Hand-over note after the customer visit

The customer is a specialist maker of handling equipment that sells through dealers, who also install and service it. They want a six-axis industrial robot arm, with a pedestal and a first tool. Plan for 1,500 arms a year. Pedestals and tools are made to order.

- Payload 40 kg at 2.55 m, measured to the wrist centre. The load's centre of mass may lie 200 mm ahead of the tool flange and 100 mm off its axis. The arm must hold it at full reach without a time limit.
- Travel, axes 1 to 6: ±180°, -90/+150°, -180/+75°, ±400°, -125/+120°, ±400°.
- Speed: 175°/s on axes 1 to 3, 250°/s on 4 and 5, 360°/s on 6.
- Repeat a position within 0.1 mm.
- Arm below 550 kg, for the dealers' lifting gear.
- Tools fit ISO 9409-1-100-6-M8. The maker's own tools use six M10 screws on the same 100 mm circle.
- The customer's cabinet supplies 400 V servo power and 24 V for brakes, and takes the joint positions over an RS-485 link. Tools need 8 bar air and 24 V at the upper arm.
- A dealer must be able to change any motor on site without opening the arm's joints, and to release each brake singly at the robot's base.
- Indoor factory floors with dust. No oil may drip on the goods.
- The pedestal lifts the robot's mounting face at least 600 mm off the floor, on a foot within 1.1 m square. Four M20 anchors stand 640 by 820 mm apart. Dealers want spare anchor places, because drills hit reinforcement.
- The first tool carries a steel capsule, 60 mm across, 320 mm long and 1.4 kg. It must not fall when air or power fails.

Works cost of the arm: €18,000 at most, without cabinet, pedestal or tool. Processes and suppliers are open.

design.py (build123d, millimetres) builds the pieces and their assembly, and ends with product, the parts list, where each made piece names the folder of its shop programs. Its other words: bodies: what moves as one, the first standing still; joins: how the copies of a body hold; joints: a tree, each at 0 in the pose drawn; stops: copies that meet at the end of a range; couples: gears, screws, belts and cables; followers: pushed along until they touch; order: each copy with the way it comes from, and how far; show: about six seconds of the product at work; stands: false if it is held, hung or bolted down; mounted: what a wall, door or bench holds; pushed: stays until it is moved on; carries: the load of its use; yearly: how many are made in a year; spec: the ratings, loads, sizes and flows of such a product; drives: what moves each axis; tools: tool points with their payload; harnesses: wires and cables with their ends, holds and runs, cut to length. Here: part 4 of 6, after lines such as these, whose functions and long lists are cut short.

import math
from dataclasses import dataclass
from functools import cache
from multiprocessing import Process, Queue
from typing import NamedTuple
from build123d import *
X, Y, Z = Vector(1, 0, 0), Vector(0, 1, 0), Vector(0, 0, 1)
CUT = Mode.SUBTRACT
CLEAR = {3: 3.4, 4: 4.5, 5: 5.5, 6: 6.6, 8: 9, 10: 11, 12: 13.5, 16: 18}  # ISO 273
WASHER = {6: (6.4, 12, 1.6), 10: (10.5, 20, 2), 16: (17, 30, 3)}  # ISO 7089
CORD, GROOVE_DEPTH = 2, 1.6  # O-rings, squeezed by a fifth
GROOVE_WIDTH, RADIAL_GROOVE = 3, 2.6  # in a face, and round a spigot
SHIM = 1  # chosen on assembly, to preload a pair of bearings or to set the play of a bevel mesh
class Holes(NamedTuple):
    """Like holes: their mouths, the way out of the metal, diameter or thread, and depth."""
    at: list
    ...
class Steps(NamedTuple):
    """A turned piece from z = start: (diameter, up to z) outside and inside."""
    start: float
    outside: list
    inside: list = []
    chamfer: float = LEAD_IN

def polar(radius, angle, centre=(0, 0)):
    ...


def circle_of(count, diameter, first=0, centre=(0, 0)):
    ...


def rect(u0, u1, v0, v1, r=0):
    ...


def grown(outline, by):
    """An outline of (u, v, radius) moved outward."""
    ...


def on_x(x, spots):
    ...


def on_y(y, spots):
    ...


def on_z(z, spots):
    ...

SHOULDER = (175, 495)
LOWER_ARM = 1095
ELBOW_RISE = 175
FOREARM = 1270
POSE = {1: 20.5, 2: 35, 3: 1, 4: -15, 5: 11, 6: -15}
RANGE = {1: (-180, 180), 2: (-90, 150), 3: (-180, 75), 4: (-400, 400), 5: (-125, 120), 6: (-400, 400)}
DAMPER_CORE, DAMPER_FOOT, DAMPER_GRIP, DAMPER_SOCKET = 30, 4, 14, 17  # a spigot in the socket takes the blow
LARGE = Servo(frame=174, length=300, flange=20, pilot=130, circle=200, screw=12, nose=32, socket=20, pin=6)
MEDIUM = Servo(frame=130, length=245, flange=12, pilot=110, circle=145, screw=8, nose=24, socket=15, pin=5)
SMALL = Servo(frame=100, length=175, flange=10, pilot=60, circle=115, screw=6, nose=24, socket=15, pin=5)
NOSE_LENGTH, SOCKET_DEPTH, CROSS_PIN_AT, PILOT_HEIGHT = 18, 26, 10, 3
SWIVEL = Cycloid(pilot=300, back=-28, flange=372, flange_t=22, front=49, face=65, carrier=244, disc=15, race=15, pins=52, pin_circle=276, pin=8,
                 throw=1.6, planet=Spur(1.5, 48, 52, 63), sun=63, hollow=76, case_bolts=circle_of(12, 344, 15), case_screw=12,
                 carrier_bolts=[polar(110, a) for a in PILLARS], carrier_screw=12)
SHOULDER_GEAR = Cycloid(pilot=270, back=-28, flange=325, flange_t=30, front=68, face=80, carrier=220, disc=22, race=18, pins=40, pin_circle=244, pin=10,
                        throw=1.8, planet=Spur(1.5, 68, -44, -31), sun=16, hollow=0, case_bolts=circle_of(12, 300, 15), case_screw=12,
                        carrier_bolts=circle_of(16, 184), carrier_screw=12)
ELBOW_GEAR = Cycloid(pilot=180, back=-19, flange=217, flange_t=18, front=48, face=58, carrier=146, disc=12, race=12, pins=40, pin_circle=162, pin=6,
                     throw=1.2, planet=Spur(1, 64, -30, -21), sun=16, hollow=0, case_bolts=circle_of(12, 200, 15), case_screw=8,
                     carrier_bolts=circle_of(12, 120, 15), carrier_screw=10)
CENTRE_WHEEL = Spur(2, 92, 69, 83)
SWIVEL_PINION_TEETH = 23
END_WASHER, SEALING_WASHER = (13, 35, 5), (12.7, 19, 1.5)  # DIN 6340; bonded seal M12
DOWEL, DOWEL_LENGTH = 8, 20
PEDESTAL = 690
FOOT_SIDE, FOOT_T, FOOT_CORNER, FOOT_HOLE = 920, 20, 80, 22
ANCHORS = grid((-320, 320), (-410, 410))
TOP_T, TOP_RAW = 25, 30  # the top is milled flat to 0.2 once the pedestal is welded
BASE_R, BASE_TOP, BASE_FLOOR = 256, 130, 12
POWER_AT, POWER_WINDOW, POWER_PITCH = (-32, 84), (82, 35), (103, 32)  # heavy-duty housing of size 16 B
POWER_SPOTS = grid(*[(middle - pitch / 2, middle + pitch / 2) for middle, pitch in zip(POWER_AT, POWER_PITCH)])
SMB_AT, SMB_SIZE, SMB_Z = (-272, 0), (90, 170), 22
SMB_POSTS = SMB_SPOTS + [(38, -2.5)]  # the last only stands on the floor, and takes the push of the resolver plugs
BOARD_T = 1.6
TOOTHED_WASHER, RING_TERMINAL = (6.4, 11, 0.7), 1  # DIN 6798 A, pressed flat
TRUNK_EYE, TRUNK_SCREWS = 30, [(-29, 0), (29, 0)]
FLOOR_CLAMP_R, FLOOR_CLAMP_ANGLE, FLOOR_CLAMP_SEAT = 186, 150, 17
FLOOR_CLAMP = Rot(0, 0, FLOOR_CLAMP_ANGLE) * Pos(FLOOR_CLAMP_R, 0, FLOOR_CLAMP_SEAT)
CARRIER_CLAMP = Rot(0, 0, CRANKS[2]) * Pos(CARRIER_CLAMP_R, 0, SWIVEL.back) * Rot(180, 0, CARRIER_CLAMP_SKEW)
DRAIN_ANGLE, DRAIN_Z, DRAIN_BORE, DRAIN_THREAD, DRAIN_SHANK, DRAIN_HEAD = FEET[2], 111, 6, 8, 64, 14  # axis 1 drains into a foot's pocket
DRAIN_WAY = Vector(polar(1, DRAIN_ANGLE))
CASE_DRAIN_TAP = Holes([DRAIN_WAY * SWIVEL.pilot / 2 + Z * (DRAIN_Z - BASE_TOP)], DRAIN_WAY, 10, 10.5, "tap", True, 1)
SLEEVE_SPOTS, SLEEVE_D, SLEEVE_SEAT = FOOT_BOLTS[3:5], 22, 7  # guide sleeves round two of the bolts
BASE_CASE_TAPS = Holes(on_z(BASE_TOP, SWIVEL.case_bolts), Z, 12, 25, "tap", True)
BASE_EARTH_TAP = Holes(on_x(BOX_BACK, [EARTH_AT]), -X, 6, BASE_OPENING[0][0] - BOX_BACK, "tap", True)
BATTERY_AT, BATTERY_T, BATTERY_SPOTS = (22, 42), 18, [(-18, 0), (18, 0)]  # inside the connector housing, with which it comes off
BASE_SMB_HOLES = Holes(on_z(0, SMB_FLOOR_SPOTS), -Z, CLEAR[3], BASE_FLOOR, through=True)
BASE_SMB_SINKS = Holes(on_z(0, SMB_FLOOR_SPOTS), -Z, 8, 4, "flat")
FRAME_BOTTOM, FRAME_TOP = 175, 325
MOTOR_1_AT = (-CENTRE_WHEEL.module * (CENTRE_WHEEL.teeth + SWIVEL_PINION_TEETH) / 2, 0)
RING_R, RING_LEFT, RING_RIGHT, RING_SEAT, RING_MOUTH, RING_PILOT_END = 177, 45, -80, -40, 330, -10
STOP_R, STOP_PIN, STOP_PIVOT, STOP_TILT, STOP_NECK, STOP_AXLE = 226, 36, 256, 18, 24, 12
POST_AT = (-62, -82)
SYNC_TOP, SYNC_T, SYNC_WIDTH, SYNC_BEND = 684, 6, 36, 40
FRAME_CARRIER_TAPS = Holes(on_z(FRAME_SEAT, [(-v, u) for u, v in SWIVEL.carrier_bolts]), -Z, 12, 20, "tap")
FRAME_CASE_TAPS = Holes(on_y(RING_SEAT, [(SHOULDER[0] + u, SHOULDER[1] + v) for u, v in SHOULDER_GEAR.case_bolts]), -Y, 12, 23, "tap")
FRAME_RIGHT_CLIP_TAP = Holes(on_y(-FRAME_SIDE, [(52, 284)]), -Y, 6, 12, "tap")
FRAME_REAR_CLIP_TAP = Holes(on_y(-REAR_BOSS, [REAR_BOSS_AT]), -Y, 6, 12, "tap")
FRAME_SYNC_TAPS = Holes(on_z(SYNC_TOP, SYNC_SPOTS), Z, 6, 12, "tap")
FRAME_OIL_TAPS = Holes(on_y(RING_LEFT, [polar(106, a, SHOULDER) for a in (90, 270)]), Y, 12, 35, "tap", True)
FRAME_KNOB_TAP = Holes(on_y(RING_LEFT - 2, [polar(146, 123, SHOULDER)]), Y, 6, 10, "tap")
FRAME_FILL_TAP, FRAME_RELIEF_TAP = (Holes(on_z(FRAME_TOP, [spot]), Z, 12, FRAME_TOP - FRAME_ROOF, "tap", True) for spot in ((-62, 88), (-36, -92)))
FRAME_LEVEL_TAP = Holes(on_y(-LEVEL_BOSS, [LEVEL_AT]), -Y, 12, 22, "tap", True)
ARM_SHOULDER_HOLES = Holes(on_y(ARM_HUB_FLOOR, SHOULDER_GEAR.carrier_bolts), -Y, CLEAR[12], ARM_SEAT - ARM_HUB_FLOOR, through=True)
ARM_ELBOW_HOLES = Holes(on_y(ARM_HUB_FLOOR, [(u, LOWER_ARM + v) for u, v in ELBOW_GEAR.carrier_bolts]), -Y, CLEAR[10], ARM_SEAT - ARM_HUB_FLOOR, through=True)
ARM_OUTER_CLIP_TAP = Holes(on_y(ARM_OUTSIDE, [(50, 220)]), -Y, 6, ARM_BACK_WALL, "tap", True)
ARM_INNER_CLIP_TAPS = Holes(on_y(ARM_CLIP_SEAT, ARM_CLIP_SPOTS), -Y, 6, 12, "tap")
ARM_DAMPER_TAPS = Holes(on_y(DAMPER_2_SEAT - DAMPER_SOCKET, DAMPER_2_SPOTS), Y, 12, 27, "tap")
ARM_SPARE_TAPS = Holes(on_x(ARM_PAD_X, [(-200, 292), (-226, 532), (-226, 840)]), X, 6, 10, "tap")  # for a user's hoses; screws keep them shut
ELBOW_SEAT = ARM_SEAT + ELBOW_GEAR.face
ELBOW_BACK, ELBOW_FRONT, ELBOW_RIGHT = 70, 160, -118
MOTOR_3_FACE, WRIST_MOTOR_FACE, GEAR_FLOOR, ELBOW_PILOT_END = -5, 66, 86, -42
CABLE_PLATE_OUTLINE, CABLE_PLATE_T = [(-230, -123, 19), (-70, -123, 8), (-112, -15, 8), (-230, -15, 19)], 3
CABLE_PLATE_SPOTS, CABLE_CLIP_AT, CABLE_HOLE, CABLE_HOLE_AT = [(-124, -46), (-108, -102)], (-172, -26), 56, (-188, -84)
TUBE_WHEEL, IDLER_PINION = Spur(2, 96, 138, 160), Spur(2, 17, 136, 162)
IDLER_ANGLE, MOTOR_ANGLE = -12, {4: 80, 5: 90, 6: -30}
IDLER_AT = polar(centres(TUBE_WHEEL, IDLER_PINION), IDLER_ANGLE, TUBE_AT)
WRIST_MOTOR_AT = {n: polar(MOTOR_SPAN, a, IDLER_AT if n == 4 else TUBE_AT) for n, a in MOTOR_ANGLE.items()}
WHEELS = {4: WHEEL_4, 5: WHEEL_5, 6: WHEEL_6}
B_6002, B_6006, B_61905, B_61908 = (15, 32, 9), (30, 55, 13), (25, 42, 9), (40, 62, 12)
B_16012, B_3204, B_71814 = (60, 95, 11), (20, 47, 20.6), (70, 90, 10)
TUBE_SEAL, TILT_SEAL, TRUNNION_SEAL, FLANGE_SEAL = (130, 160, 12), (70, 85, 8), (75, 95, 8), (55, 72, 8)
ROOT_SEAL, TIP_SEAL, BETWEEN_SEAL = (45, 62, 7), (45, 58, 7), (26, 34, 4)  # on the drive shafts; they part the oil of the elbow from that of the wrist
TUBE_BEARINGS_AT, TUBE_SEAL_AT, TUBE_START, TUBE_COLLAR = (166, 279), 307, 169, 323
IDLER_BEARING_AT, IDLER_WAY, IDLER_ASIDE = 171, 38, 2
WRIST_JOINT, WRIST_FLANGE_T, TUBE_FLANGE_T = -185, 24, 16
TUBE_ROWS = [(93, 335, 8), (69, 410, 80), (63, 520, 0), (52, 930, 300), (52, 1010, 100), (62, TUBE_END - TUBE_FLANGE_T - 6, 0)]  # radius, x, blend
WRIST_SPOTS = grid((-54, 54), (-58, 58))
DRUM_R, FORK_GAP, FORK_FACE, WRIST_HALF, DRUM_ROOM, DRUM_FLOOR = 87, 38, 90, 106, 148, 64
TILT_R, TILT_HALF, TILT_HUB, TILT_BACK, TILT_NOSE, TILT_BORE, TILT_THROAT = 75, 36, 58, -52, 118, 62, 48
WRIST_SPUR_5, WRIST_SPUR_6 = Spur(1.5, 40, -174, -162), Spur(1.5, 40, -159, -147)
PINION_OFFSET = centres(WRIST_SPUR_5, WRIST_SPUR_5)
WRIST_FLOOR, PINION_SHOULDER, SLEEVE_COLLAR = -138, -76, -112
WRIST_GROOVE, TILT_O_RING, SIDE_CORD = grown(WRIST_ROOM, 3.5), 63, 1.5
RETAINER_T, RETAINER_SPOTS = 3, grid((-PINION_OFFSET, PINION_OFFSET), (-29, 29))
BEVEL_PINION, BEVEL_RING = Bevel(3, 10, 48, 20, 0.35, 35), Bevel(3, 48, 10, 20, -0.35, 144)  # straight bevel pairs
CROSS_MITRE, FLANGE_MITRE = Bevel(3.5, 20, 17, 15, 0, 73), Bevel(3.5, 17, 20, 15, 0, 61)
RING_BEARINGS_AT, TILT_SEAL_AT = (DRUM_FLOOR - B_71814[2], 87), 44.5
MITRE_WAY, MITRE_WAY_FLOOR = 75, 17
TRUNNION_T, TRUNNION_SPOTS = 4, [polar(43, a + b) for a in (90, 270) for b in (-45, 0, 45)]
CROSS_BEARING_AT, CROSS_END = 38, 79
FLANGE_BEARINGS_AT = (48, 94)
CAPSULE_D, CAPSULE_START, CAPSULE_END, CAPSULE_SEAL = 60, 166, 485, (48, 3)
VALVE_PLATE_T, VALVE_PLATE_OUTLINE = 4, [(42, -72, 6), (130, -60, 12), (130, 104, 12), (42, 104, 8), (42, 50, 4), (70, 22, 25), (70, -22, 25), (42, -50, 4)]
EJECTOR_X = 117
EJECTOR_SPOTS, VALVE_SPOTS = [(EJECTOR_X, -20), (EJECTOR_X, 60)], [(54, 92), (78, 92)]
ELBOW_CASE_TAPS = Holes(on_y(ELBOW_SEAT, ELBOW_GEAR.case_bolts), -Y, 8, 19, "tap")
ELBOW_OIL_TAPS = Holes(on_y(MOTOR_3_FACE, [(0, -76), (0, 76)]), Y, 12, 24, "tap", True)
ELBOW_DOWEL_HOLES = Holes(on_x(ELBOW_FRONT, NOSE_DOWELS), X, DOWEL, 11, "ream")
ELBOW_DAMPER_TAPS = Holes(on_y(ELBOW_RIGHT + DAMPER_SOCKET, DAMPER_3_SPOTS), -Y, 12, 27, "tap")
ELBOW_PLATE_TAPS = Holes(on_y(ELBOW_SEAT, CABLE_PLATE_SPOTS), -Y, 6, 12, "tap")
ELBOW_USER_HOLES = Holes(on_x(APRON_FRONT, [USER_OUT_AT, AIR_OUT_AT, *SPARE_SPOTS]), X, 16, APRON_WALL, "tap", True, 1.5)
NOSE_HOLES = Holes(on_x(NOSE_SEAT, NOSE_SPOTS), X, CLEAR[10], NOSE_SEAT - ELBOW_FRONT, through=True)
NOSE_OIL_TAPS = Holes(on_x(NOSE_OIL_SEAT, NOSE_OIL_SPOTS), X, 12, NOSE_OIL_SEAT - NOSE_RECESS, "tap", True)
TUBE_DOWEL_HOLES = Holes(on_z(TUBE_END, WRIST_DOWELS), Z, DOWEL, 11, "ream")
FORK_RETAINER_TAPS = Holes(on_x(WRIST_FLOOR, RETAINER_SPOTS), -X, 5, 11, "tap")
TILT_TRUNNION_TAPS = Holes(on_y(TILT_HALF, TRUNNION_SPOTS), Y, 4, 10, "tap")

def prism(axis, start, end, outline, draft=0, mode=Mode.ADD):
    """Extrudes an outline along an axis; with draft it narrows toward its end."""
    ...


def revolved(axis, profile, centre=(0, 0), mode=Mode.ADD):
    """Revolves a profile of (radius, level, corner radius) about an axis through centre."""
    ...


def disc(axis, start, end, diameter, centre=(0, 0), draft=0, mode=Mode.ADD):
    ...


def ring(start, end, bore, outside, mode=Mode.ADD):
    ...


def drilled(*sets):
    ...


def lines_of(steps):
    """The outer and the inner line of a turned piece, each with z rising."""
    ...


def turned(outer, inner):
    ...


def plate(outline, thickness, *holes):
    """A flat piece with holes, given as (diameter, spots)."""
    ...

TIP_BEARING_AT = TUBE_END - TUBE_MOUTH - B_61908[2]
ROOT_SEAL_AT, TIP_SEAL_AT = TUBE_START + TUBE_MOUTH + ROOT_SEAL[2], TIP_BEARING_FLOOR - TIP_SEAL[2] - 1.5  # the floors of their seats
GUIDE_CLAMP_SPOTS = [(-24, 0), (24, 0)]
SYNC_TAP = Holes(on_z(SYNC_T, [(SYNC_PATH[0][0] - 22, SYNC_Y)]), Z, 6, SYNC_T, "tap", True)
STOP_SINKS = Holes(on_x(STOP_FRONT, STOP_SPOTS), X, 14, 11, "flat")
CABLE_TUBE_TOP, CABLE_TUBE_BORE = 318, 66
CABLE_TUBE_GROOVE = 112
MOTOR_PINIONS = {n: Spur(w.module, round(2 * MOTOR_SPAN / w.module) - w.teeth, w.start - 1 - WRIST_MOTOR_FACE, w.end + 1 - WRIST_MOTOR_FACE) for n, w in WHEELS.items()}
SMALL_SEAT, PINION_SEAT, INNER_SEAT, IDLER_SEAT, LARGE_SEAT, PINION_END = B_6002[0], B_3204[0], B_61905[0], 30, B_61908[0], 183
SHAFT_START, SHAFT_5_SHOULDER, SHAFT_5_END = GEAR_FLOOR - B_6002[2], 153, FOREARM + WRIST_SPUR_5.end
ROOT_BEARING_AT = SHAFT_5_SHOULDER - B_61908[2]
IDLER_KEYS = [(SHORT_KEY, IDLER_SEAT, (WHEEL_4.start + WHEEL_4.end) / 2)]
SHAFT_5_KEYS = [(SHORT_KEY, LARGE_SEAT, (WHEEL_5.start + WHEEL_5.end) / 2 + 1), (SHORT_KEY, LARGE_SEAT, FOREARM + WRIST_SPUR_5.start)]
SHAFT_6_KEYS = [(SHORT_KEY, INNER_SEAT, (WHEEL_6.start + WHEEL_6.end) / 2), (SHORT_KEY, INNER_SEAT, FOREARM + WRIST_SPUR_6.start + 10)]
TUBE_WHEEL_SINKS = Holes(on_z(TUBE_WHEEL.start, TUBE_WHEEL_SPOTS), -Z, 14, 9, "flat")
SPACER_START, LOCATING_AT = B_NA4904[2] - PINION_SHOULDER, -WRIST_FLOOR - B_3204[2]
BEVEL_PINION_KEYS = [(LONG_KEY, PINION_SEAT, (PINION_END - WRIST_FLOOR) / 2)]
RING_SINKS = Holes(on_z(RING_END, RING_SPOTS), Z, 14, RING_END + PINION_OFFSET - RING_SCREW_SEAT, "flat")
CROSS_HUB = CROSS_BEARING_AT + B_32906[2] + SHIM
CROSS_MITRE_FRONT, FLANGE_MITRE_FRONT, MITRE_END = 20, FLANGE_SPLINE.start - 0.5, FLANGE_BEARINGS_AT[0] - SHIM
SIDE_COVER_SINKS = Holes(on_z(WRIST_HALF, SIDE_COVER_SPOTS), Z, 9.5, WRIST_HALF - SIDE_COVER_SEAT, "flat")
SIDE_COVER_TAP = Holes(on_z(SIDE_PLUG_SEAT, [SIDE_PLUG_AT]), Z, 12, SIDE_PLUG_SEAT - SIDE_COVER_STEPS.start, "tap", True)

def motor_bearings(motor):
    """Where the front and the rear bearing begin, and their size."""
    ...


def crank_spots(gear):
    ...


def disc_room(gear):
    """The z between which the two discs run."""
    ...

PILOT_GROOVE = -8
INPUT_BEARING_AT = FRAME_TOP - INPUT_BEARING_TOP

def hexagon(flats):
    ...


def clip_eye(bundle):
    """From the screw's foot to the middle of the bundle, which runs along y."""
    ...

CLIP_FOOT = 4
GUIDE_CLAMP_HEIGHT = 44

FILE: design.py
@cache
def make_hose_clamp():
    with BuildPart() as part:
        plate(rect(-33, 33, -22, 22, 5), GUIDE_CLAMP_HEIGHT, (CLEAR[6], GUIDE_CLAMP_SPOTS))
        disc(Y, -22, 22, 30, (0, GUIDE_CLAMP_HEIGHT / 2), mode=CUT)
        disc(Y, 22, 31, 14, (20, 8), 8)  # cap on its top
    return part.part


@cache
def make_clamp_knob():
    with BuildPart() as part:
        turned(*lines_of(Steps(-SYNC_T, [(6, 0), (11, 9), (18, 24)])))
    return part.part


@cache
def make_board_spacer(length):
    with BuildPart() as part:
        plate(hexagon(5.5), length, (3, [(0, 0)]))
    return part.part


@cache
def make_battery():
    with BuildPart() as part:
        prism(X, -27, 27, rect(-18, 18, 0, BATTERY_T, 6))
        drilled(Holes(on_z(0, BATTERY_SPOTS), -Z, 3, 6, "flat"))
    return part.part


SOCKET_HEIGHT, SOCKET_TAIL, POWER_HEIGHT, SIGNAL_PLUG = 20, 12, 26, 60
POWER_GLAND = Vector(0, -42, POWER_HEIGHT + 38)
POWER_SHELL, POWER_INSERT = rect(-46.5, 46.5, -21.5, 21.5, 5), rect(-39, 39, -17, 17, 4)
POWER_EARTH_TAPS = Holes(on_z(-SOCKET_TAIL, [(-33, 0), (33, 0)]), -Z, 4, 10, "tap")  # on the two earth contacts, which lead the others and bond the shell


@cache
def make_power_socket():
    with BuildPart() as part:
        plate(rect(-56.5, 56.5, -22, 22, 5), 4, (CLEAR[4], [(u - POWER_AT[0], v - POWER_AT[1]) for u, v in POWER_SPOTS]))
        prism(Z, 4, POWER_HEIGHT, POWER_SHELL)
        prism(Z, 0, -SOCKET_TAIL, POWER_INSERT)
        prism(Z, POWER_HEIGHT, POWER_HEIGHT - 12, POWER_INSERT, mode=CUT)
        drilled(POWER_EARTH_TAPS)
    return part.part


@cache
def make_power_plug():
    """A hood with its gland toward -y."""
    with BuildPart() as part:
        prism(Z, 0, 60, POWER_SHELL)
        fillet(part.faces().sort_by(Axis.Z)[-1].edges(), 4)
        prism(Z, 0, -11, grown(POWER_INSERT, 0.02))
        prism(Y, -20, POWER_GLAND.Y, circle_of(6, 36, 0, (0, POWER_GLAND.Z - POWER_HEIGHT)))
    return part.part


@cache
def make_signal_socket():
    with BuildPart() as part:
        turned(*lines_of(Steps(-SOCKET_TAIL, [(20, 0), (22, SOCKET_HEIGHT)], [(0, 9), (18, SOCKET_HEIGHT)])))
        prism(Z, 0, 5, hexagon(26))
    return part.part


@cache
def make_user_socket():
    with BuildPart() as part:
        turned(*lines_of(Steps(-SOCKET_TAIL, [(16, 0), (15, SOCKET_HEIGHT)])))
        prism(Z, 0, 5, hexagon(22))
        ring(SOCKET_HEIGHT - 9, SOCKET_HEIGHT, 8, 12, CUT)
        drilled(Holes(on_z(SOCKET_HEIGHT, circle_of(4, 5, 45)), Z, 1, 7, "flat"))
    return part.part


@cache
def make_signal_plug():
    with BuildPart() as part:
        turned(*lines_of(Steps(-10, [(18, 0), (27, 22), (24, 48), (20, SIGNAL_PLUG)])))
    return part.part


@cache
def make_blanking_plug():
    with BuildPart() as part:
        turned(*lines_of(Steps(-8, [(16, 0), (22, 2)])))
        prism(Z, 2, 10, hexagon(19))
    return part.part


AIR_BORE, TOOL_BORE, TOOL_FITTING_TAIL, TOOL_FITTING_HEIGHT = 7, 5, 17, 10


@cache
def make_air_fitting(d, passage, tail, height):
    with BuildPart() as part:
        turned(*lines_of(Steps(-tail, [(d, 0), (d + 3, height)])))
        prism(Z, 0, 7, hexagon(d + 5))
        Hole(passage / 2)
    return part.part


VALVE_FRONT = WRIST_JOINT - TUBE_FLANGE_T
VALVE_IN, VALVE_COIL, EJECTOR_OUT = Vector(34, 92, -30), Vector(66, 94, -86), Vector(EJECTOR_X, 108, 46)
VALVE_OUTS, EJECTOR_INS = [Vector(98, 92, z) for z in (-38, -20)], [Vector(EJECTOR_X, -52, z) for z in (25, 10)]  # to suck, and to blow off


@cache
def make_vacuum_ejector():
    with BuildPart() as part:
        prism(Z, 0, 34, rect(EJECTOR_X - 13, EJECTOR_X + 13, -42, 118, 5))
        disc(Y, -10, 86, 22, (EJECTOR_X, 40))  # silencer and filter
        disc(Z, 34, EJECTOR_OUT.Z, 12, (EJECTOR_OUT.X, EJECTOR_OUT.Y))
        for port in EJECTOR_INS:
            disc(Y, -42, port.Y, 12, (port.X, port.Z))
        drilled(Holes(on_z(0, EJECTOR_SPOTS), -Z, 4, 10, "flat"))
    return part.part


@cache
def make_solenoid_valve():
    with BuildPart() as part:
        prism(Z, -VALVE_PLATE_T, -52, rect(46, 86, 78, 104, 3))
        disc(Z, -52, VALVE_COIL.Z, 30, (VALVE_COIL.X, VALVE_COIL.Y))
        for port in (VALVE_IN, *VALVE_OUTS):
            disc(X, VALVE_COIL.X, port.X, 12, (port.Y, port.Z))
        drilled(Holes(on_z(-VALVE_PLATE_T, VALVE_SPOTS), Z, 4, 10, "flat"))
    return part.part


TIE_AT, TIE_LOOP = TUBE_ROWS[2][1], 13
TIE_EYE = Vector(TUBE_ROWS[2][0] + 1.5 + TIE_LOOP / 2, 0, 2.5)


@cache
def make_cable_tie():
    diameter = 2 * TUBE_ROWS[2][0] + 0.1
    with BuildPart() as part:
        ring(0, 5, diameter, diameter + 3)
        revolved(Z, rect(TIE_LOOP / 2, TIE_LOOP / 2 + 1.2, 0, 5), (TIE_EYE.X, 0))
        prism(Z, -1, 6, rect(diameter / 2 + 0.2, diameter / 2 + 5, 7, 14, 1))
    return part.part


@cache
def make_capsule():
    with BuildPart() as part:
        revolved(Z, [(0, CAPSULE_START), (CAPSULE_D / 2, CAPSULE_START, 2), (CAPSULE_D / 2, CAPSULE_END, 1.5), (0, CAPSULE_END)])
    return part.part


# ================================================================ Where each copy stands, and the order of assembly
FLOOR = Rot(0, 0, 180)
BASE = FLOOR * Pos(0, 0, PEDESTAL)
FRAME = BASE * Rot(0, 0, POSE[1])
ARM = FRAME * Pos(SHOULDER[0], 0, SHOULDER[1]) * Rot(0, POSE[2], 0)
ELBOW = ARM * Pos(0, 0, LOWER_ARM) * Rot(0, POSE[3], 0)
TUBE = ELBOW * Pos(0, 0, ELBOW_RISE) * Rot(POSE[4], 0, 0)
WRIST = TUBE * Pos(FOREARM, 0, 0)
TILT = WRIST * Rot(0, POSE[5], 0)
FORWARD, RIGHT = Plane.YZ.location, Plane.XZ.location

PLACES, BODIES, JOINS, JOINTS, COUPLES = {}, {"base": []}, [], [], []


def at(place, *point):
    return (place * Pos(Vector(*point))).position


def way(place, *direction):
    return (at(place, *direction) - place.position).normalized()


def facing(link, point, z_dir, x_dir=None):
    return link * Plane(origin=point, x_dir=x_dir, z_dir=z_dir).location


def fit(piece, body, *places):
    """Stands copies of a piece on a body, and gives their names."""
    known = PLACES.setdefault(piece, [])
    names = [f"{piece}-{len(known) + k + 1}" for k in range(len(places))]
    known += places
    BODIES.setdefault(body, []).extend(names)
    return names


def put(names, side, travel=80):
    return {"put": names, "from": side, "travel": travel}


def one(piece, body, place, side=Z, travel=80, press=None):
    """The step for one copy that comes from a side of its own, and is perhaps pressed into or onto another."""
    names = fit(piece, body, place)
    if press:
        JOINS.append([names[0], press, "press"])
    return put(names, way(place, side), travel)


def group(name, steps, side, travel):
    return [{"group": name, "steps": steps}, put(["@" + name], side, travel)]


def screws(d, length, body, link, holes, grip):
    """Cap screws whose heads bear at grip above the holes' mouths."""
    names = fit(f"Screw M{d}x{length}", body, *[facing(link, p + holes.out * grip, holes.out) for p in holes.at])
    return put(names, way(link, holes.out), length + 2)


def washered(d, length, body, link, holes, grip):
    """The steps for washers and their screws."""
    washers = fit(f"Washer M{d}", body, *[facing(link, p + holes.out * grip, holes.out) for p in holes.at])
    return [put(washers, way(link, holes.out), length), screws(d, length, body, link, holes, grip + WASHER[d][2])]


def screws_at(d, length, body, link, points, out):
    return screws(d, length, body, link, Holes(points, out, d, 0), 0)


def bearing(code, place, housing, shaft, side=Z, travel=60, cage=None):
    """housing and shaft: (body, copy), without the copy where the ring slides in its seat. Tight rings go into warmed seats, or are warmed themselves."""
    rings = [fit(f"Bearing {code} {ring} ring", body, place)[0] for ring, (body, _) in (("outer", housing), ("inner", shaft))]
    JOINS.extend([ring, seat[1], "press"] for ring, seat in zip(rings, (housing, shaft)) if seat[1])
    return put(rings + fit(f"Bearing {code} cage", cage or (housing if housing[1] else shaft)[0], place), way(place, side), travel)


def keys(body, place, seats):
    return put([fit(f"Key {key.width}x{key.length}", body, place * Pos(d / 2 - key.seat, 0, z))[0] for key, d, z in seats], way(place, X), 10)


def nuts(body, link, points, out):
    return put(fit("Lock nut", body, *[facing(link, p, out) for p in points]), way(link, out), 15)


def snapped(piece, body, place, plate_copy):
    step = one(piece, body, place, travel=20)
    JOINS.append([step["put"][0], plate_copy, "snap"])
    return step

def dampers(joint, body, link, taps):
    steps = []
    for place in (facing(link, p + taps.out * DAMPER_SOCKET, taps.out) for p in taps.at):
        steps += [one(f"{joint} damper {part}", body, place) for part in ("core", "sleeve")]
        JOINS.append([steps[-1]["put"][0], steps[-2]["put"][0], "glue"])
    return [*steps, screws(12, 55, body, link, taps, DAMPER_SOCKET + DAMPER_GRIP) | {"travel": 95}]


# The wrist is a differential: the drives of axes 5 and 6 turn with the axes before them too. Such a shaft's angle is a sum;
# each further term is a hinge of its own, whose body is one of the shaft's bearings or its cage
TERMS = {"rotor 5": [4], "rotor 6": [4, 5], "shaft 6": [5], "pinion 6": [5]}


def terms_of(body):
    return [f"{body} with axis {n}" for n in TERMS.get(body, [])]


def hinge(body, on, place):
    chain = [on, *terms_of(body), body]
    JOINTS.extend({"name": b, "type": "hinge", "on": a, "moves": b, "at": place.position, "axis": way(place, Z)} for a, b in zip(chain, chain[1:]))


def couple(follows, drive, ratio, between, **words):
    COUPLES.append({"follows": follows, "drive": drive, "ratio": ratio, "between": between, **words})


def angle_in(place, direction):
    return math.degrees(math.atan2(direction.dot(way(place, Y)), direction.dot(way(place, X))))


def meshed(a, teeth_a, b, teeth_b):
    """Turns gear b about its z until its teeth lie in the gaps of gear a."""
    along = way(a, Z).dot(way(b, Z))
    to_b, to_a = (way(b, Z), way(a, Z)) if abs(along) < 0.5 else (b.position - a.position, a.position - b.position)
    return b * Rot(0, 0, angle_in(b, to_a) - 180 / teeth_b + (-1 if along < -0.5 else 1) * angle_in(a, to_b) * teeth_a / teeth_b)


def wrist_train(ring_gear_place, side):
    """The places of the bevel pinion and of the drive shaft that mesh with a ring gear."""
    pinion = meshed(ring_gear_place, BEVEL_RING.teeth, facing(WRIST, Y * side * PINION_OFFSET, -X), BEVEL_PINION.teeth)
    return pinion, meshed(pinion, WRIST_SPUR_5.teeth, TUBE * FORWARD, WRIST_SPUR_5.teeth)


def turn_train(angle):
    flange = TILT * FORWARD * Rot(0, 0, angle)
    cross = meshed(flange, FLANGE_MITRE.teeth, facing(TILT, (0, 0, 0), Y, X), CROSS_MITRE.teeth)
    return flange, cross, *wrist_train(cross, 1)


BEVEL_STAGE, MITRE_STAGE = BEVEL_RING.teeth / BEVEL_PINION.teeth, FLANGE_MITRE.teeth / CROSS_MITRE.teeth
RING_5 = TILT * RIGHT * Pos(0, 0, PINION_OFFSET)
PINION_5, SHAFT_5 = wrist_train(RING_5, -1)
OUT_OF_LINE = math.remainder(angle_in(SHAFT_5, way(turn_train(POSE[6])[3], X)), 360 / WRIST_SPUR_5.teeth)
POSE[6] -= OUT_OF_LINE / (BEVEL_STAGE * MITRE_STAGE)
FLANGE, CROSS, PINION_6, SHAFT_6 = turn_train(POSE[6])
IDLER = meshed(TUBE * FORWARD, TUBE_WHEEL.teeth, ELBOW * Pos(0, *IDLER_AT) * FORWARD, IDLER_PINION.teeth)

LINKS = ["base", "frame", "lower arm", "elbow", "forearm", "tilt", "flange"]
for number, (link, axis) in enumerate([(FRAME, Z), (ARM, Y), (ELBOW, Y), (TUBE, X), (TILT, Y), (FLANGE, Z)], 1):
    JOINTS.append({"name": f"axis {number}", "type": "hinge", "on": LINKS[number - 1], "moves": LINKS[number], "at": link.position, "axis": way(link, axis),
                   "range": [end - POSE[number] for end in RANGE[number]]})

MOTORS = {1: ("Medium", MEDIUM), 2: ("Large", LARGE), 3: ("Medium", MEDIUM), 4: ("Small", SMALL), 5: ("Small", SMALL), 6: ("Small", SMALL)}
MOTOR_PLACES = {1: facing(FRAME, (*MOTOR_1_AT, FRAME_TOP), -Z, Y), 2: facing(FRAME, (SHOULDER[0], RING_LEFT, SHOULDER[1]), -Y, -X),
                3: facing(ELBOW, Y * MOTOR_3_FACE, -Y, -X), **{n: facing(ELBOW, (WRIST_MOTOR_FACE, *spot), X, Z) for n, spot in WRIST_MOTOR_AT.items()}}
REDUCERS = {1: SWIVEL, 2: SHOULDER_GEAR, 3: ELBOW_GEAR}
O_RINGS = {**{f"{size} motor O-ring": (motor.pilot + 2 * CORD, CORD) for size, motor in MOTORS.values()},
           "Tilt O-ring": (TILT_O_RING, CORD), "Trunnion O-ring": (MITRE_WAY, SIDE_CORD), "Wrist cover O-ring": (DRUM_ROOM, SIDE_CORD), "Capsule seal": CAPSULE_SEAL}
SPIGOT_O_RINGS = {f"Reducer {n} O-ring": gear.pilot for n, gear in REDUCERS.items()} | {"Cable tube O-ring": SWIVEL.hollow}
MOTOR_PARTS, RATIOS = {}, {}


def motor_steps(n, body, pinion, pinion_teeth, wheel_place, wheel_teeth, screw_length):
    (size, motor), place, rotor = MOTORS[n], MOTOR_PLACES[n], f"rotor {n}"
    spin = meshed(wheel_place, wheel_teeth, place, pinion_teeth)
    parts = MOTOR_PARTS[n] = {name: fit(f"{size} motor {name}", body, place)[0] for name in ("housing", "cap", "stator", "brake", "resolver")}
    parts["rotor"], = fit(f"{size} motor rotor", rotor, spin)
    bearings = [fit(f"{size} motor bearing", cage, place * Pos(0, 0, z))[0] for cage, z in zip(terms_of(rotor) + [body] * 2, motor_bearings(motor)[0])]
    hinge(rotor, body, place)
    steps = [one(pinion, rotor, spin)]
    if n == 1:
        steps.append(bearing("6006", spin * Pos(0, 0, INPUT_BEARING_AT), (body, None), (rotor, steps[0]["put"][0]), -Z, 120))
    steps += [put([*parts.values(), *bearings], way(place, -Z), 40), one(f"{size} motor O-ring", body, place * Pos(0, 0, -GROOVE_DEPTH / 2), travel=140)]
    parts["pinion"] = steps[0]["put"][0]
    steps.append(one(f"Cross pin {motor.pin}x{motor.nose}", rotor, facing(spin, (-motor.nose / 2, 0, CROSS_PIN_AT), X), press=parts["pinion"]))
    JOINS.append([steps[-1]["put"][0], parts["rotor"], "press"])
    return [*group(f"motor {n}", steps, way(place, -Z), 300), screws_at(motor.screw, screw_length, body, place, on_z(-motor.flange, circle_of(4, motor.circle, 45)), -Z)]


def reducer_steps(n, gear, case_body, case, carrier_body, carrier, sense):
    """sense: how the case turns on the carrier as the axis turns. Gives the steps and the place of the first crankshaft."""
    name, turn, (low, high) = f"Reducer {n}", gear.pins * angle_in(carrier, way(case, X)), disc_room(gear)
    parts = fit(f"{name} case", case_body, case) + fit(f"{name} carrier", carrier_body, carrier)
    parts += fit(f"{name} main bearing", case_body, case * Pos(0, 0, low - gear.race), case * Pos(0, 0, high))
    parts += fit(f"{name} seal", case_body, case * Pos(0, 0, gear.front - 6), *[facing(case, Z * (gear.back + 6), -Z)] * bool(gear.hollow))
    case_turns = case_body == LINKS[n]
    cranks = [carrier * Pos(*spot) * Rot(0, 0, turn) for spot in crank_spots(gear)]
    for letter, crank in zip("abc", cranks):
        parts += fit(f"{name} crankshaft", f"crank {n}{letter}", crank)
        hinge(f"crank {n}{letter}", carrier_body, crank)
        if case_turns:
            couple(f"crank {n}{letter}", f"disc {n}a", -1, [parts[-1], f"{name} cycloid disc-1"], unit=True)
        else:
            couple(f"crank {n}{letter}", f"axis {n}", sense * gear.pins, [parts[-1], parts[1]], unit=True)
    for letter, side in (("a", -1), ("b", 1)):
        middle = carrier * Pos(*polar(-side * gear.throw, turn), (low + high + side * (gear.disc + 1)) / 2)
        parts += fit(f"{name} cycloid disc", f"disc {n}{letter}", middle * Rot(0, 90 + 90 * side, 0))
        hinge(f"disc {n}{letter}", f"crank {n}a", middle * Pos(*crank_spots(gear)[0]))
        if case_turns:
            couple(f"disc {n}{letter}", f"axis {n}", -sense * gear.pins, [parts[-1], parts[0]], unit=True)
        else:
            couple(f"disc {n}{letter}", f"crank {n}a", -1, [parts[-1], f"{name} crankshaft-1"], unit=True)
    steps = [{"put": parts}, one(f"{name} O-ring", case_body, case * Pos(0, 0, PILOT_GROOVE), -Z)]
    if gear.hollow:
        steps.append(one(f"{name} O-ring", carrier_body, carrier * Pos(0, 0, gear.face + PILOT_GROOVE)))
    return group(name.lower(), steps, way(case, Z), 150), cranks[0]


def coaxial_motor_steps(n, gear, body, crank, screw_length):
    steps = motor_steps(n, body, f"Reducer {n} input gear", gear.sun, crank, gear.planet.teeth, screw_length)
    RATIOS[n] = 1 + gear.pins * gear.planet.teeth / gear.sun
    couple(f"rotor {n}", f"crank {n}a", -RATIOS[n] / gear.pins, [MOTOR_PARTS[n]["pinion"], f"Reducer {n} crankshaft-1"], unit=True)
    return steps


HOLDS = {}


def clamp_steps(hold, bundle, body, link, foot, out, toward, screw_length=12):
    """A harness clamp whose eye lies toward one side of its screw."""
    place = facing(link, foot, out, toward)
    step = one(f"Cable clamp {bundle}", body, place, travel=40)
    HOLDS[hold] = {"by": step["put"][0], "at": at(place, clip_eye(bundle)), "along": way(place, Y)}
    return [step, screws_at(6, screw_length, body, place, [Z * CLIP_FOOT], Z)]


def trunk_clamp_steps(hold, body, place):
    step = one(f"Cable clamp {TRUNK}", body, place, travel=20)
    HOLDS[hold] = {"by": step["put"][0], "at": at(place, Z * TRUNK_EYE), "along": way(place, Y)}
    return [step, screws_at(6, 12, body, place, on_z(CLIP_FOOT, TRUNK_SCREWS), Z)]


def earth_steps(tap):
    """The washer's teeth bite into bare metal under the ring terminal."""
    place = facing(BASE, tap.at[0], tap.out)
    return [one("Toothed washer", "base", place, travel=20), one("Earth screw", "base", place * Pos(0, 0, TOOTHED_WASHER[2] + RING_TERMINAL), travel=20)]


def plugs(body, link, holes):
    return put(fit("Oil plug", body, *[facing(link, p, holes.out) for p in holes.at]), way(link, holes.out), 20)


TRUNK, UPPER = 34, 28  # the harness before and after the branch to motors 1 and 2

# ---- pedestal: fillet welds all round, butt welds between the column's halves
ORDER = [one("Foot plate", "base", FLOOR), *[one("Column half", "base", FLOOR * Pos(0, 0, FOOT_T) * Rot(0, 0, a), Vector(polar(1, 60))) for a in (0, 180)],
         one("Top plate", "base", FLOOR * Pos(0, 0, PEDESTAL - TOP_T)), put(fit("Anchor", "base", *[FLOOR * Pos(x, y, FOOT_T) for x, y in ANCHORS]), Z),
         put(fit("Guide sleeve", "base", *[BASE * Pos(*spot) for spot in SLEEVE_SPOTS]), Z)]
JOINS += [["Column half-1", "Column half-2", "weld"]] + [[half, end, "weld"] for half in ("Column half-1", "Column half-2") for end in ("Foot plate-1", "Top plate-1")]

# ---- base, axis 1 and frame; the robot is built and wired on a stand that leaves the underside of its base open
SMB, DRAIN = BASE * Pos(*SMB_AT, SMB_Z), facing(BASE, CASE_DRAIN_TAP.at[0] + Z * BASE_TOP, DRAIN_WAY)
SWIVEL_CARRIER = FRAME * Pos(0, 0, BASE_TOP) * Rot(0, 0, 90)
reducer_1, crank_1 = reducer_steps(1, SWIVEL, "base", BASE * Pos(0, 0, BASE_TOP), "frame", SWIVEL_CARRIER, -1)
CENTRE = meshed(crank_1, SWIVEL.planet.teeth, SWIVEL_CARRIER, SWIVEL.sun)
reducer_1[0]["steps"][0]["put"] += fit("Reducer 1 centre gear", "centre gear", CENTRE)
hinge("centre gear", "frame", CENTRE)
couple("centre gear", "axis 1", SWIVEL.pins * SWIVEL.planet.teeth / SWIVEL.sun, ["Reducer 1 centre gear-1", "Reducer 1 carrier-1"], unit=True)
RATIOS[1] = COUPLES[-1]["ratio"] * CENTRE_WHEEL.teeth / SWIVEL_PINION_TEETH
ROBOT = [
    one("Base", "base", BASE),
    *earth_steps(BASE_EARTH_TAP),
    {"group": "measurement board", "steps": [
        one("Measurement board", "base", SMB),
        put(fit("Board spacer 10", "base", *[SMB * Pos(u, v, BASE_FLOOR - SMB_Z) for u, v in SMB_POSTS]), -Z),
        screws_at(3, 5, "base", SMB, on_z(BOARD_T, SMB_POSTS), Z)]},
    {"put": ["@measurement board"], "path": [Z * 30, way(BASE, -X) * 150]},
    screws(3, 12, "base", BASE, BASE_SMB_HOLES, -BASE_SMB_SINKS.depth),
    *[{"put": step["put"], "path": [Z * 14, way(BASE * FLOOR_CLAMP, -Y) * 20, way(BASE * FLOOR_CLAMP, -X) * FLOOR_CLAMP_R, Z * BASE_TOP]}
      for step in trunk_clamp_steps("base", "base", BASE * FLOOR_CLAMP)],
    *reducer_1, screws(12, 45, "base", BASE, BASE_CASE_TAPS, SWIVEL.flange_t),
    one("Drain pipe", "base", DRAIN), one("Oil plug", "base", DRAIN * Pos(0, 0, DRAIN_SHANK + DRAIN_HEAD), travel=20),
    *group("frame", [one("Frame", "frame", FRAME), one("Cable tube", "frame", FRAME, -Z, 200, "Frame-1"),
                     one("Cable tube O-ring", "frame", FRAME * Pos(0, 0, CABLE_TUBE_GROOVE + RADIAL_GROOVE / 2), -Z)], Z, 200),
    put(fit("Sealing washer", "frame", *[facing(SWIVEL_CARRIER, p, -Z) for p in on_z(SWIVEL.back, SWIVEL.carrier_bolts)]), -Z),
    screws(12, 110, "frame", FRAME, FRAME_CARRIER_TAPS, SWIVEL.face - SWIVEL.back + SEALING_WASHER[2]),
    *trunk_clamp_steps("carrier", "frame", SWIVEL_CARRIER * CARRIER_CLAMP)]

STOP, GLAND = FRAME * Pos(STOP_R, 0, STOP_PIVOT), FRAME * Pos(0, 0, CABLE_TUBE_TOP)
HOLDS["frame top"] = {"by": "Cable gland-1", "at": at(GLAND, Z * -6), "along": way(GLAND, Z)}
JOINTS.append({"name": "stop pin", "type": "hinge", "on": "frame", "moves": "stop pin", "at": STOP.position, "axis": way(STOP, X), "range": [-STOP_TILT, STOP_TILT]})
reducer_2, crank_2 = reducer_steps(2, SHOULDER_GEAR, "frame", FRAME * Pos(SHOULDER[0], RING_SEAT, SHOULDER[1]) * RIGHT, "lower arm", ARM * Pos(0, RING_SEAT) * RIGHT, 1)
ROBOT += [
    *group("stop", [one("Stop block", "frame", FRAME), one("Stop pin", "stop pin", STOP, -Z),
                    one("Stop axle", "frame", facing(STOP, X * -20, X), press="Stop block-1")], way(FRAME, X), 200),
    screws(8, 45, "frame", FRAME, STOP_SINKS, -STOP_SINKS.depth),
    one("Stop post", "frame", FRAME * Pos(*POST_AT, FRAME_TOP), press="Frame-1"),
    one("Shoulder bracket", "frame", FRAME * Pos(0, 0, SYNC_TOP)), screws(6, 16, "frame", FRAME, FRAME_SYNC_TAPS, SYNC_T),
    one("Clamp knob", "frame", FRAME * Pos(0, 0, SYNC_TOP) * Pos(SYNC_TAP.at[0])), one("Clamp knob", "frame", facing(FRAME, FRAME_KNOB_TAP.at[0], Y)),
    plugs("frame", FRAME, FRAME_OIL_TAPS), plugs("frame", FRAME, FRAME_FILL_TAP), plugs("frame", FRAME, FRAME_LEVEL_TAP),
    one("Relief valve", "frame", FRAME * Pos(FRAME_RELIEF_TAP.at[0])),
    one("Cable gland", "frame", GLAND, travel=30, press="Cable tube-1"),
    *clamp_steps("frame side", UPPER, "frame", FRAME, FRAME_RIGHT_CLIP_TAP.at[0], -Y, Vector(1, 0, -3)),
    *clamp_steps("frame rear", UPPER, "frame", FRAME, FRAME_REAR_CLIP_TAP.at[0], -Y, Z),
    *motor_steps(1, "frame", "Reducer 1 input gear", SWIVEL_PINION_TEETH, CENTRE, CENTRE_WHEEL.teeth, 25),
    *reducer_2, screws(12, 50, "frame", FRAME, FRAME_CASE_TAPS, SHOULDER_GEAR.flange_t),
    *coaxial_motor_steps(2, SHOULDER_GEAR, "frame", crank_2, 40)]
couple("rotor 1", "centre gear", CENTRE_WHEEL.teeth / SWIVEL_PINION_TEETH, [MOTOR_PARTS[1]["pinion"], "Reducer 1 centre gear-1"], unit=True)

# ---- lower arm
ROBOT += group("lower arm", [
    one("Lower arm", "lower arm", ARM), screws(6, 8, "lower arm", ARM, ARM_SPARE_TAPS, 0),
    *dampers("Shoulder", "lower arm", ARM, ARM_DAMPER_TAPS),
    *[step for hold, foot, toward in zip(("arm foot", "arm middle", "arm head"), ARM_OUTER_CLIP_TAP.at + ARM_INNER_CLIP_TAPS.at, (Vector(-3, 0, -2), -X, -X))
      for step in clamp_steps(hold, UPPER, "lower arm", ARM, foot, -Y, toward)]], way(ARM, -Y), 100)
ROBOT += [screws(12, 40, "lower arm", ARM, ARM_SHOULDER_HOLES, 0)]

# ---- forearm
ALONG = TUBE * FORWARD
IN_COVER, FREE_IN_ELBOW, FREE_IN_FOREARM = ("elbow", "Gear cover-1"), ("elbow", None), ("forearm", None)
ON_TUBE, IN_FORK, IN_TILT = ("forearm", "Forearm tube-1"), ("forearm", "Wrist fork-1"), ("tilt", "Tilt housing-1")
ON_IDLER, ON_SHAFT_5, ON_SHAFT_6 = ("idler", "Idler shaft-1"), ("shaft 5", "Outer drive shaft-1"), ("shaft 6", "Inner drive shaft-1")
forearm_steps = [
    one("Gear cover", "elbow", ELBOW),
    bearing("32922", ALONG * Pos(0, 0, TUBE_BEARINGS_AT[0]), IN_COVER, ON_TUBE, -Z), bearing("32922", ALONG * Pos(0, 0, TUBE_BEARINGS_AT[1]), IN_COVER, ON_TUBE),
    one("Forearm seal", "elbow", ALONG * Pos(0, 0, TUBE_SEAL_AT), press="Gear cover-1"),
    one("Forearm tube", "forearm", ALONG, travel=200),
    one("Root seal", "forearm", facing(ALONG, Z * (ROOT_SEAL_AT - ROOT_SEAL[2]), Z), -Z, press="Forearm tube-1"),
    one("Forearm shim", "forearm", ALONG * Pos(0, 0, TUBE_BEARINGS_AT[0] - SHIM), -Z),
    one("Forearm wheel", "forearm", ALONG, -Z), screws(8, 35, "forearm", ALONG, TUBE_WHEEL_SINKS, -TUBE_WHEEL_SINKS.depth),
    bearing("61908", ALONG * Pos(0, 0, ROOT_BEARING_AT), ("forearm", "Forearm wheel-1"), ON_SHAFT_5, -Z),
    one("Outer drive shaft", "shaft 5", SHAFT_5, travel=1000),
    one("Tip seal", "forearm", facing(ALONG, Z * (TIP_SEAL_AT + TIP_SEAL[2]), -Z), -Z, press="Forearm tube-1"),
    bearing("61908", ALONG * Pos(0, 0, TIP_BEARING_AT), FREE_IN_FOREARM, ON_SHAFT_5),
    keys("shaft 5", SHAFT_5, SHAFT_5_KEYS),
    one("Outer shaft wheel", "shaft 5", SHAFT_5, -Z, press="Outer drive shaft-1"),
    one("Outer shaft gear", "shaft 5", SHAFT_5 * Pos(0, 0, FOREARM), press="Outer drive shaft-1"),
    {"group": "idler", "steps": [
        one("Idler shaft", "idler", IDLER), keys("idler", IDLER, IDLER_KEYS), one("Input wheel", "idler", IDLER, -Z, press="Idler shaft-1"),
        *[bearing("6002", IDLER * Pos(0, 0, x), FREE_IN_ELBOW, ON_IDLER, side) for x, side in ((IDLER_BEARING_AT, Z), (SHAFT_START, -Z))]]},
    {"put": ["@idler"], "path": [way(ELBOW, -X) * (B_6002[2] + 1), way(ELBOW, 0, *polar(1, IDLER_ANGLE)) * IDLER_ASIDE, way(ELBOW, -X) * 80]},
    # the rear end of the inner shaft stands on the anvil while its front gear and bearing are pressed on
    *group("inner shaft", [one("Inner drive shaft", "shaft 6", SHAFT_6), keys("shaft 6", SHAFT_6, SHAFT_6_KEYS[:1]),
                           one("Inner shaft wheel", "shaft 6", SHAFT_6, -Z, press="Inner drive shaft-1"),
                           bearing("61905", SHAFT_6 * Pos(0, 0, SHAFT_START), FREE_IN_ELBOW, ON_SHAFT_6, -Z)], way(ELBOW, -X), 1100),
    one("Inner shaft seal", "shaft 5", facing(SHAFT_5, Z * SHAFT_5_END, -Z), -Z, press="Outer drive shaft-1"), keys("shaft 6", SHAFT_6, SHAFT_6_KEYS[1:]),
    one("Inner shaft gear", "shaft 6", SHAFT_6 * Pos(0, 0, FOREARM), press="Inner drive shaft-1"),
    bearing("61905", SHAFT_6 * Pos(0, 0, FOREARM + WRIST_FLOOR), FREE_IN_FOREARM, ON_SHAFT_6, Z, 60, *terms_of("shaft 6")),
    plugs("elbow", ELBOW, NOSE_OIL_TAPS)]


# ---- wrist
def pinion_group(n, place, gear_place):
    body = f"pinion {n}"
    shaft = one("Bevel pinion", body, place)
    seat = body, shaft["put"][0]
    hinge(body, "forearm", place)
    return [shaft, bearing("NA4904", place * Pos(0, 0, -PINION_SHOULDER), IN_FORK, seat, travel=120), one("Bearing spacer", body, place, travel=120),
            one("Bearing sleeve", "forearm", place, travel=120), one("Pinion shim", body, place * Pos(0, 0, LOCATING_AT - SHIM)),
            bearing("3204", place * Pos(0, 0, LOCATING_AT), IN_FORK, seat, Z, 80, *terms_of(body)), keys(body, place, BEVEL_PINION_KEYS)], \
        one("Offset gear", body, gear_place, press=seat[1]) | {"from": way(place, Z)}


def end_screw(body, place):
    return [one("End washer", body, place), screws_at(12, 20, body, place, [Z * END_WASHER[2]], Z)]


pinion_5, offset_5 = pinion_group(5, PINION_5, PINION_5 * Rot(180, 0, 0))
pinion_6, offset_6 = pinion_group(6, PINION_6, PINION_6 * Pos(0, 0, PINION_END - WRIST_FLOOR))
SIDES = {side: facing(WRIST, (0, 0, 0), Y * side, X) for side in (-1, 1)}
ON_RING = {-1: ("tilt", "Tilt ring gear-1"), 1: ("cross shaft", "Turn ring gear-1")}
ON_FLANGE, ON_TRUNNION, ON_CROSS = ("flange", "Tool flange-1"), ("tilt", "Tilt trunnion-1"), ("cross shaft", "Cross mitre gear-1")
TRUNNION = facing(TILT, (0, 0, 0), Y, X)
RING_ASIDE = 5
tilt_ring = [one("Tilt ring gear", "tilt", RING_5), one("Ring shim", "tilt", SIDES[-1] * Pos(0, 0, DRUM_FLOOR), -Z),
             bearing("71814", SIDES[-1] * Pos(0, 0, RING_BEARINGS_AT[0]), FREE_IN_FOREARM, ON_RING[-1], -Z)]
wrist_steps = [
    one("Wrist fork", "forearm", WRIST),
    one("Tilt seal", "forearm", facing(SIDES[-1], Z * (TILT_SEAL_AT + TILT_SEAL[2]), -Z), -Z, press="Wrist fork-1"),
    *group("pinion 5", pinion_5, way(WRIST, -X), 150), *group("pinion 6", pinion_6, way(WRIST, -X), 150),
    one("Bearing retainer", "forearm", WRIST * Pos(WRIST_FLOOR - RETAINER_T, 0) * FORWARD, -Z), screws(5, 12, "forearm", WRIST, FORK_RETAINER_TAPS, RETAINER_T),
    offset_5, offset_6,
    # the ring gear goes through its seal's lip on a fitting cone while the fork is empty, and is drawn back a little for the tilt housing
    *group("tilt ring", tilt_ring, way(WRIST, -Y), 80),
    {"group": "tilt housing", "steps": [
        one("Tilt housing", "tilt", TILT),
        bearing("32006", FLANGE * Pos(0, 0, FLANGE_BEARINGS_AT[0]), IN_TILT, ON_FLANGE, -Z, 130),
        bearing("32908", FLANGE * Pos(0, 0, FLANGE_BEARINGS_AT[1]), IN_TILT, ON_FLANGE),
        one("Flange seal", "tilt", FLANGE * Pos(0, 0, TILT_NOSE - FLANGE_SEAL[2]), press="Tilt housing-1"),
        one("Tool flange", "flange", FLANGE, travel=120),
        one("Flange shim", "flange", FLANGE * Pos(0, 0, MITRE_END), -Z, 120),
        one("Flange mitre gear", "flange", FLANGE, -Z, 120, "Tool flange-1"), *end_screw("flange", facing(FLANGE, Z * FLANGE_MITRE_FRONT, -Z)),
        one("Sealing cap", "tilt", FLANGE * Pos(0, 0, TILT_BACK), -Z, press="Tilt housing-1"),
        one("Tilt O-ring", "tilt", SIDES[-1] * Pos(0, 0, TILT_HALF - GROOVE_DEPTH / 2))]},
    put(["@tilt housing"], way(TILT, X), 200) | {"aside": {name: way(WRIST, -Y) * RING_ASIDE for step in tilt_ring for name in step["put"]}},
    screws(8, 50, "tilt", RING_5, RING_SINKS, -RING_SINKS.depth),
    *group("trunnion", [
        one("Tilt trunnion", "tilt", TRUNNION), bearing("32906", CROSS * Pos(0, 0, CROSS_BEARING_AT), ON_TRUNNION, ON_CROSS),
        *group("cross shaft", [one("Cross mitre gear", "cross shaft", CROSS), one("Cross shim", "cross shaft", CROSS * Pos(0, 0, CROSS_BEARING_AT - SHIM))],
               way(WRIST, -Y), 60),
        one("Trunnion O-ring", "tilt", TRUNNION * Pos(0, 0, TILT_HALF - 0.4 * SIDE_CORD), -Z)], way(WRIST, Y), 100),
    screws(4, 12, "tilt", TILT, TILT_TRUNNION_TAPS, TRUNNION_T),
    one("Trunnion seal", "forearm", facing(SIDES[1], Z * (TILT_SEAL_AT + TRUNNION_SEAL[2]), -Z), -Z, press="Wrist fork-1"),
    bearing("16012", SIDES[1] * Pos(0, 0, DRUM_FLOOR - B_16012[2]), FREE_IN_FOREARM, ON_TRUNNION),
    one("Cross shim", "cross shaft", CROSS * Pos(0, 0, CROSS_HUB - SHIM)),
    one("Turn ring gear", "cross shaft", CROSS * Pos(0, 0, PINION_OFFSET), press="Cross mitre gear-1"), *end_screw("cross shaft", CROSS * Pos(0, 0, CROSS_END))]
for number, (side, place) in enumerate(SIDES.items(), 1):
    wrist_steps += [one("Wrist cover O-ring", "forearm", place * Pos(0, 0, FORK_FACE - 0.4 * SIDE_CORD))]
    wrist_steps += group(f"wrist cover {number}", [one("Wrist cover", "forearm", place), one("Flush oil plug", "forearm", place * Pos(SIDE_COVER_TAP.at[0])),
                                                   one("Tilt shim", "forearm", place * Pos(0, 0, RING_BEARINGS_AT[1] + B_71814[2]), -Z),
                                                   bearing("71814", place * Pos(0, 0, RING_BEARINGS_AT[1]), ("forearm", f"Wrist cover-{number}"), ON_RING[side], -Z)],
                         way(place, Z), 60)
    wrist_steps += [screws(5, 16, "forearm", place, SIDE_COVER_SINKS, -SIDE_COVER_SINKS.depth)]

# ---- elbow
def wrist_motor_steps(n, wheel_place):
    return motor_steps(n, "elbow", f"Motor pinion {n}", MOTOR_PINIONS[n].teeth, wheel_place, WHEELS[n].teeth, 20)


def dowels(body, link, holes, seat):
    return [one(pin, body, facing(link, p - holes.out * DOWEL_LENGTH / 2, holes.out, holes.at[1] - holes.at[0]), press=seat)
            for pin, p in zip(("Dowel", "Diamond pin"), holes.at)]


for body, on, place in (("idler", "elbow", IDLER), ("shaft 5", "forearm", SHAFT_5), ("shaft 6", "forearm", SHAFT_6), ("cross shaft", "tilt", CROSS)):
    hinge(body, on, place)
reducer_3, crank_3 = reducer_steps(3, ELBOW_GEAR, "elbow", ELBOW * Pos(0, ELBOW_SEAT) * RIGHT, "lower arm", ARM * Pos(0, ELBOW_SEAT, LOWER_ARM) * RIGHT, -1)
USER_OUT, AIR_OUT, *SPARES = (facing(ELBOW, p, X, Y) for p in ELBOW_USER_HOLES.at)
ROBOT += group("upper arm", [
    one("Elbow housing", "elbow", ELBOW), *dowels("elbow", ELBOW, ELBOW_DOWEL_HOLES, "Elbow housing-1"), plugs("elbow", ELBOW, ELBOW_OIL_TAPS),
    one("Elbow O-ring", "elbow", ELBOW * Pos(ELBOW_FRONT - GROOVE_DEPTH / 2, 0) * FORWARD),
    *group("forearm", forearm_steps, way(ELBOW, X), 120), screws(10, 35, "elbow", ELBOW, NOSE_HOLES, 0),
    *dowels("forearm", ALONG, TUBE_DOWEL_HOLES, "Forearm tube-1"),
    # the wrist slides on while its shafts still turn by hand; the braked motors follow
    *group("wrist", wrist_steps + [one("Wrist O-ring", "forearm", WRIST * Pos(WRIST_JOINT + GROOVE_DEPTH / 2, 0) * FORWARD, -Z)], way(WRIST, X), 100),
    one("Valve plate", "forearm", WRIST * Pos(VALVE_FRONT - VALVE_PLATE_T, 0) * FORWARD, X),
    *[screws_at(10, 35, "forearm", WRIST, on_x(x, spots), -X) | {"path": [way(WRIST, -X) * 40, way(WRIST, side) * 300]}
      for x, spots, side in ((VALVE_FRONT, WRIST_SPOTS[:2], -Y), (VALVE_FRONT - VALVE_PLATE_T, WRIST_SPOTS[2:], Y))],
    *wrist_motor_steps(5, SHAFT_5), *wrist_motor_steps(4, IDLER), *wrist_motor_steps(6, SHAFT_6),
    *reducer_3, screws(8, 35, "elbow", ELBOW, ELBOW_CASE_TAPS, ELBOW_GEAR.flange_t),
    *coaxial_motor_steps(3, ELBOW_GEAR, "elbow", crank_3, 25),
    *dampers("Elbow", "elbow", ELBOW, ELBOW_DAMPER_TAPS),
    one("Cable plate", "elbow", ELBOW * Pos(0, ELBOW_SEAT) * RIGHT), screws(6, 12, "elbow", ELBOW, ELBOW_PLATE_TAPS, CABLE_PLATE_T),
    *clamp_steps("elbow", UPPER, "elbow", ELBOW, on_y(ELBOW_SEAT - CABLE_PLATE_T, [CABLE_CLIP_AT])[0], -Y, Vector(-6, 0, -1), 16),
    nuts("elbow", ELBOW, on_y(ELBOW_SEAT, [CABLE_CLIP_AT]), Y), snapped("Grommet", "elbow", ELBOW * Pos(0, ELBOW_SEAT) * RIGHT * Pos(*CABLE_HOLE_AT), "Cable plate-1"),
    one("User socket", "elbow", USER_OUT), one("Air fitting", "elbow", AIR_OUT), put(fit("Blanking plug", "elbow", *SPARES), way(ELBOW, X))], way(ELBOW, Y), 150)
ROBOT += [screws(10, 40, "lower arm", ARM, ARM_ELBOW_HOLES, 0)]

FIRST_STAGE = {n: wheel.teeth / MOTOR_PINIONS[n].teeth for n, wheel in WHEELS.items()}
RATIOS.update({4: FIRST_STAGE[4] * TUBE_WHEEL.teeth / IDLER_PINION.teeth, 5: FIRST_STAGE[5] * BEVEL_STAGE, 6: FIRST_STAGE[6] * BEVEL_STAGE * MITRE_STAGE})
couple("idler", "axis 4", -TUBE_WHEEL.teeth / IDLER_PINION.teeth, ["Idler shaft-1", "Forearm wheel-1"])
couple("rotor 4", "idler", -FIRST_STAGE[4], ["Motor pinion 4-1", "Input wheel-1"])
couple("pinion 5", "axis 5", BEVEL_STAGE, ["Bevel pinion-1", "Tilt ring gear-1"])
couple("shaft 5", "pinion 5", 1, ["Outer shaft gear-1", "Offset gear-1"])
couple("rotor 5", "shaft 5", -FIRST_STAGE[5], ["Motor pinion 5-1", "Outer shaft wheel-1"])
couple("cross shaft", "axis 6", -MITRE_STAGE, ["Cross mitre gear-1", "Flange mitre gear-1"])
couple("pinion 6", "cross shaft", -BEVEL_STAGE, ["Bevel pinion-2", "Turn ring gear-1"])
couple("shaft 6", "pinion 6", 1, ["Inner shaft gear-1", "Offset gear-2"])
couple("rotor 6", "shaft 6", -FIRST_STAGE[6], ["Motor pinion 6-1", "Inner shaft wheel-1"])
MESHES = {c["follows"]: c for c in COUPLES}
for body, axes in TERMS.items():
    driver = MESHES[body]["drive"]
    COUPLES += [MESHES[body] | {"follows": term, "drive": f"{driver} with axis {n}" if n in TERMS.get(driver, []) else f"axis {n}"}
                for n, term in zip(axes, terms_of(body))]
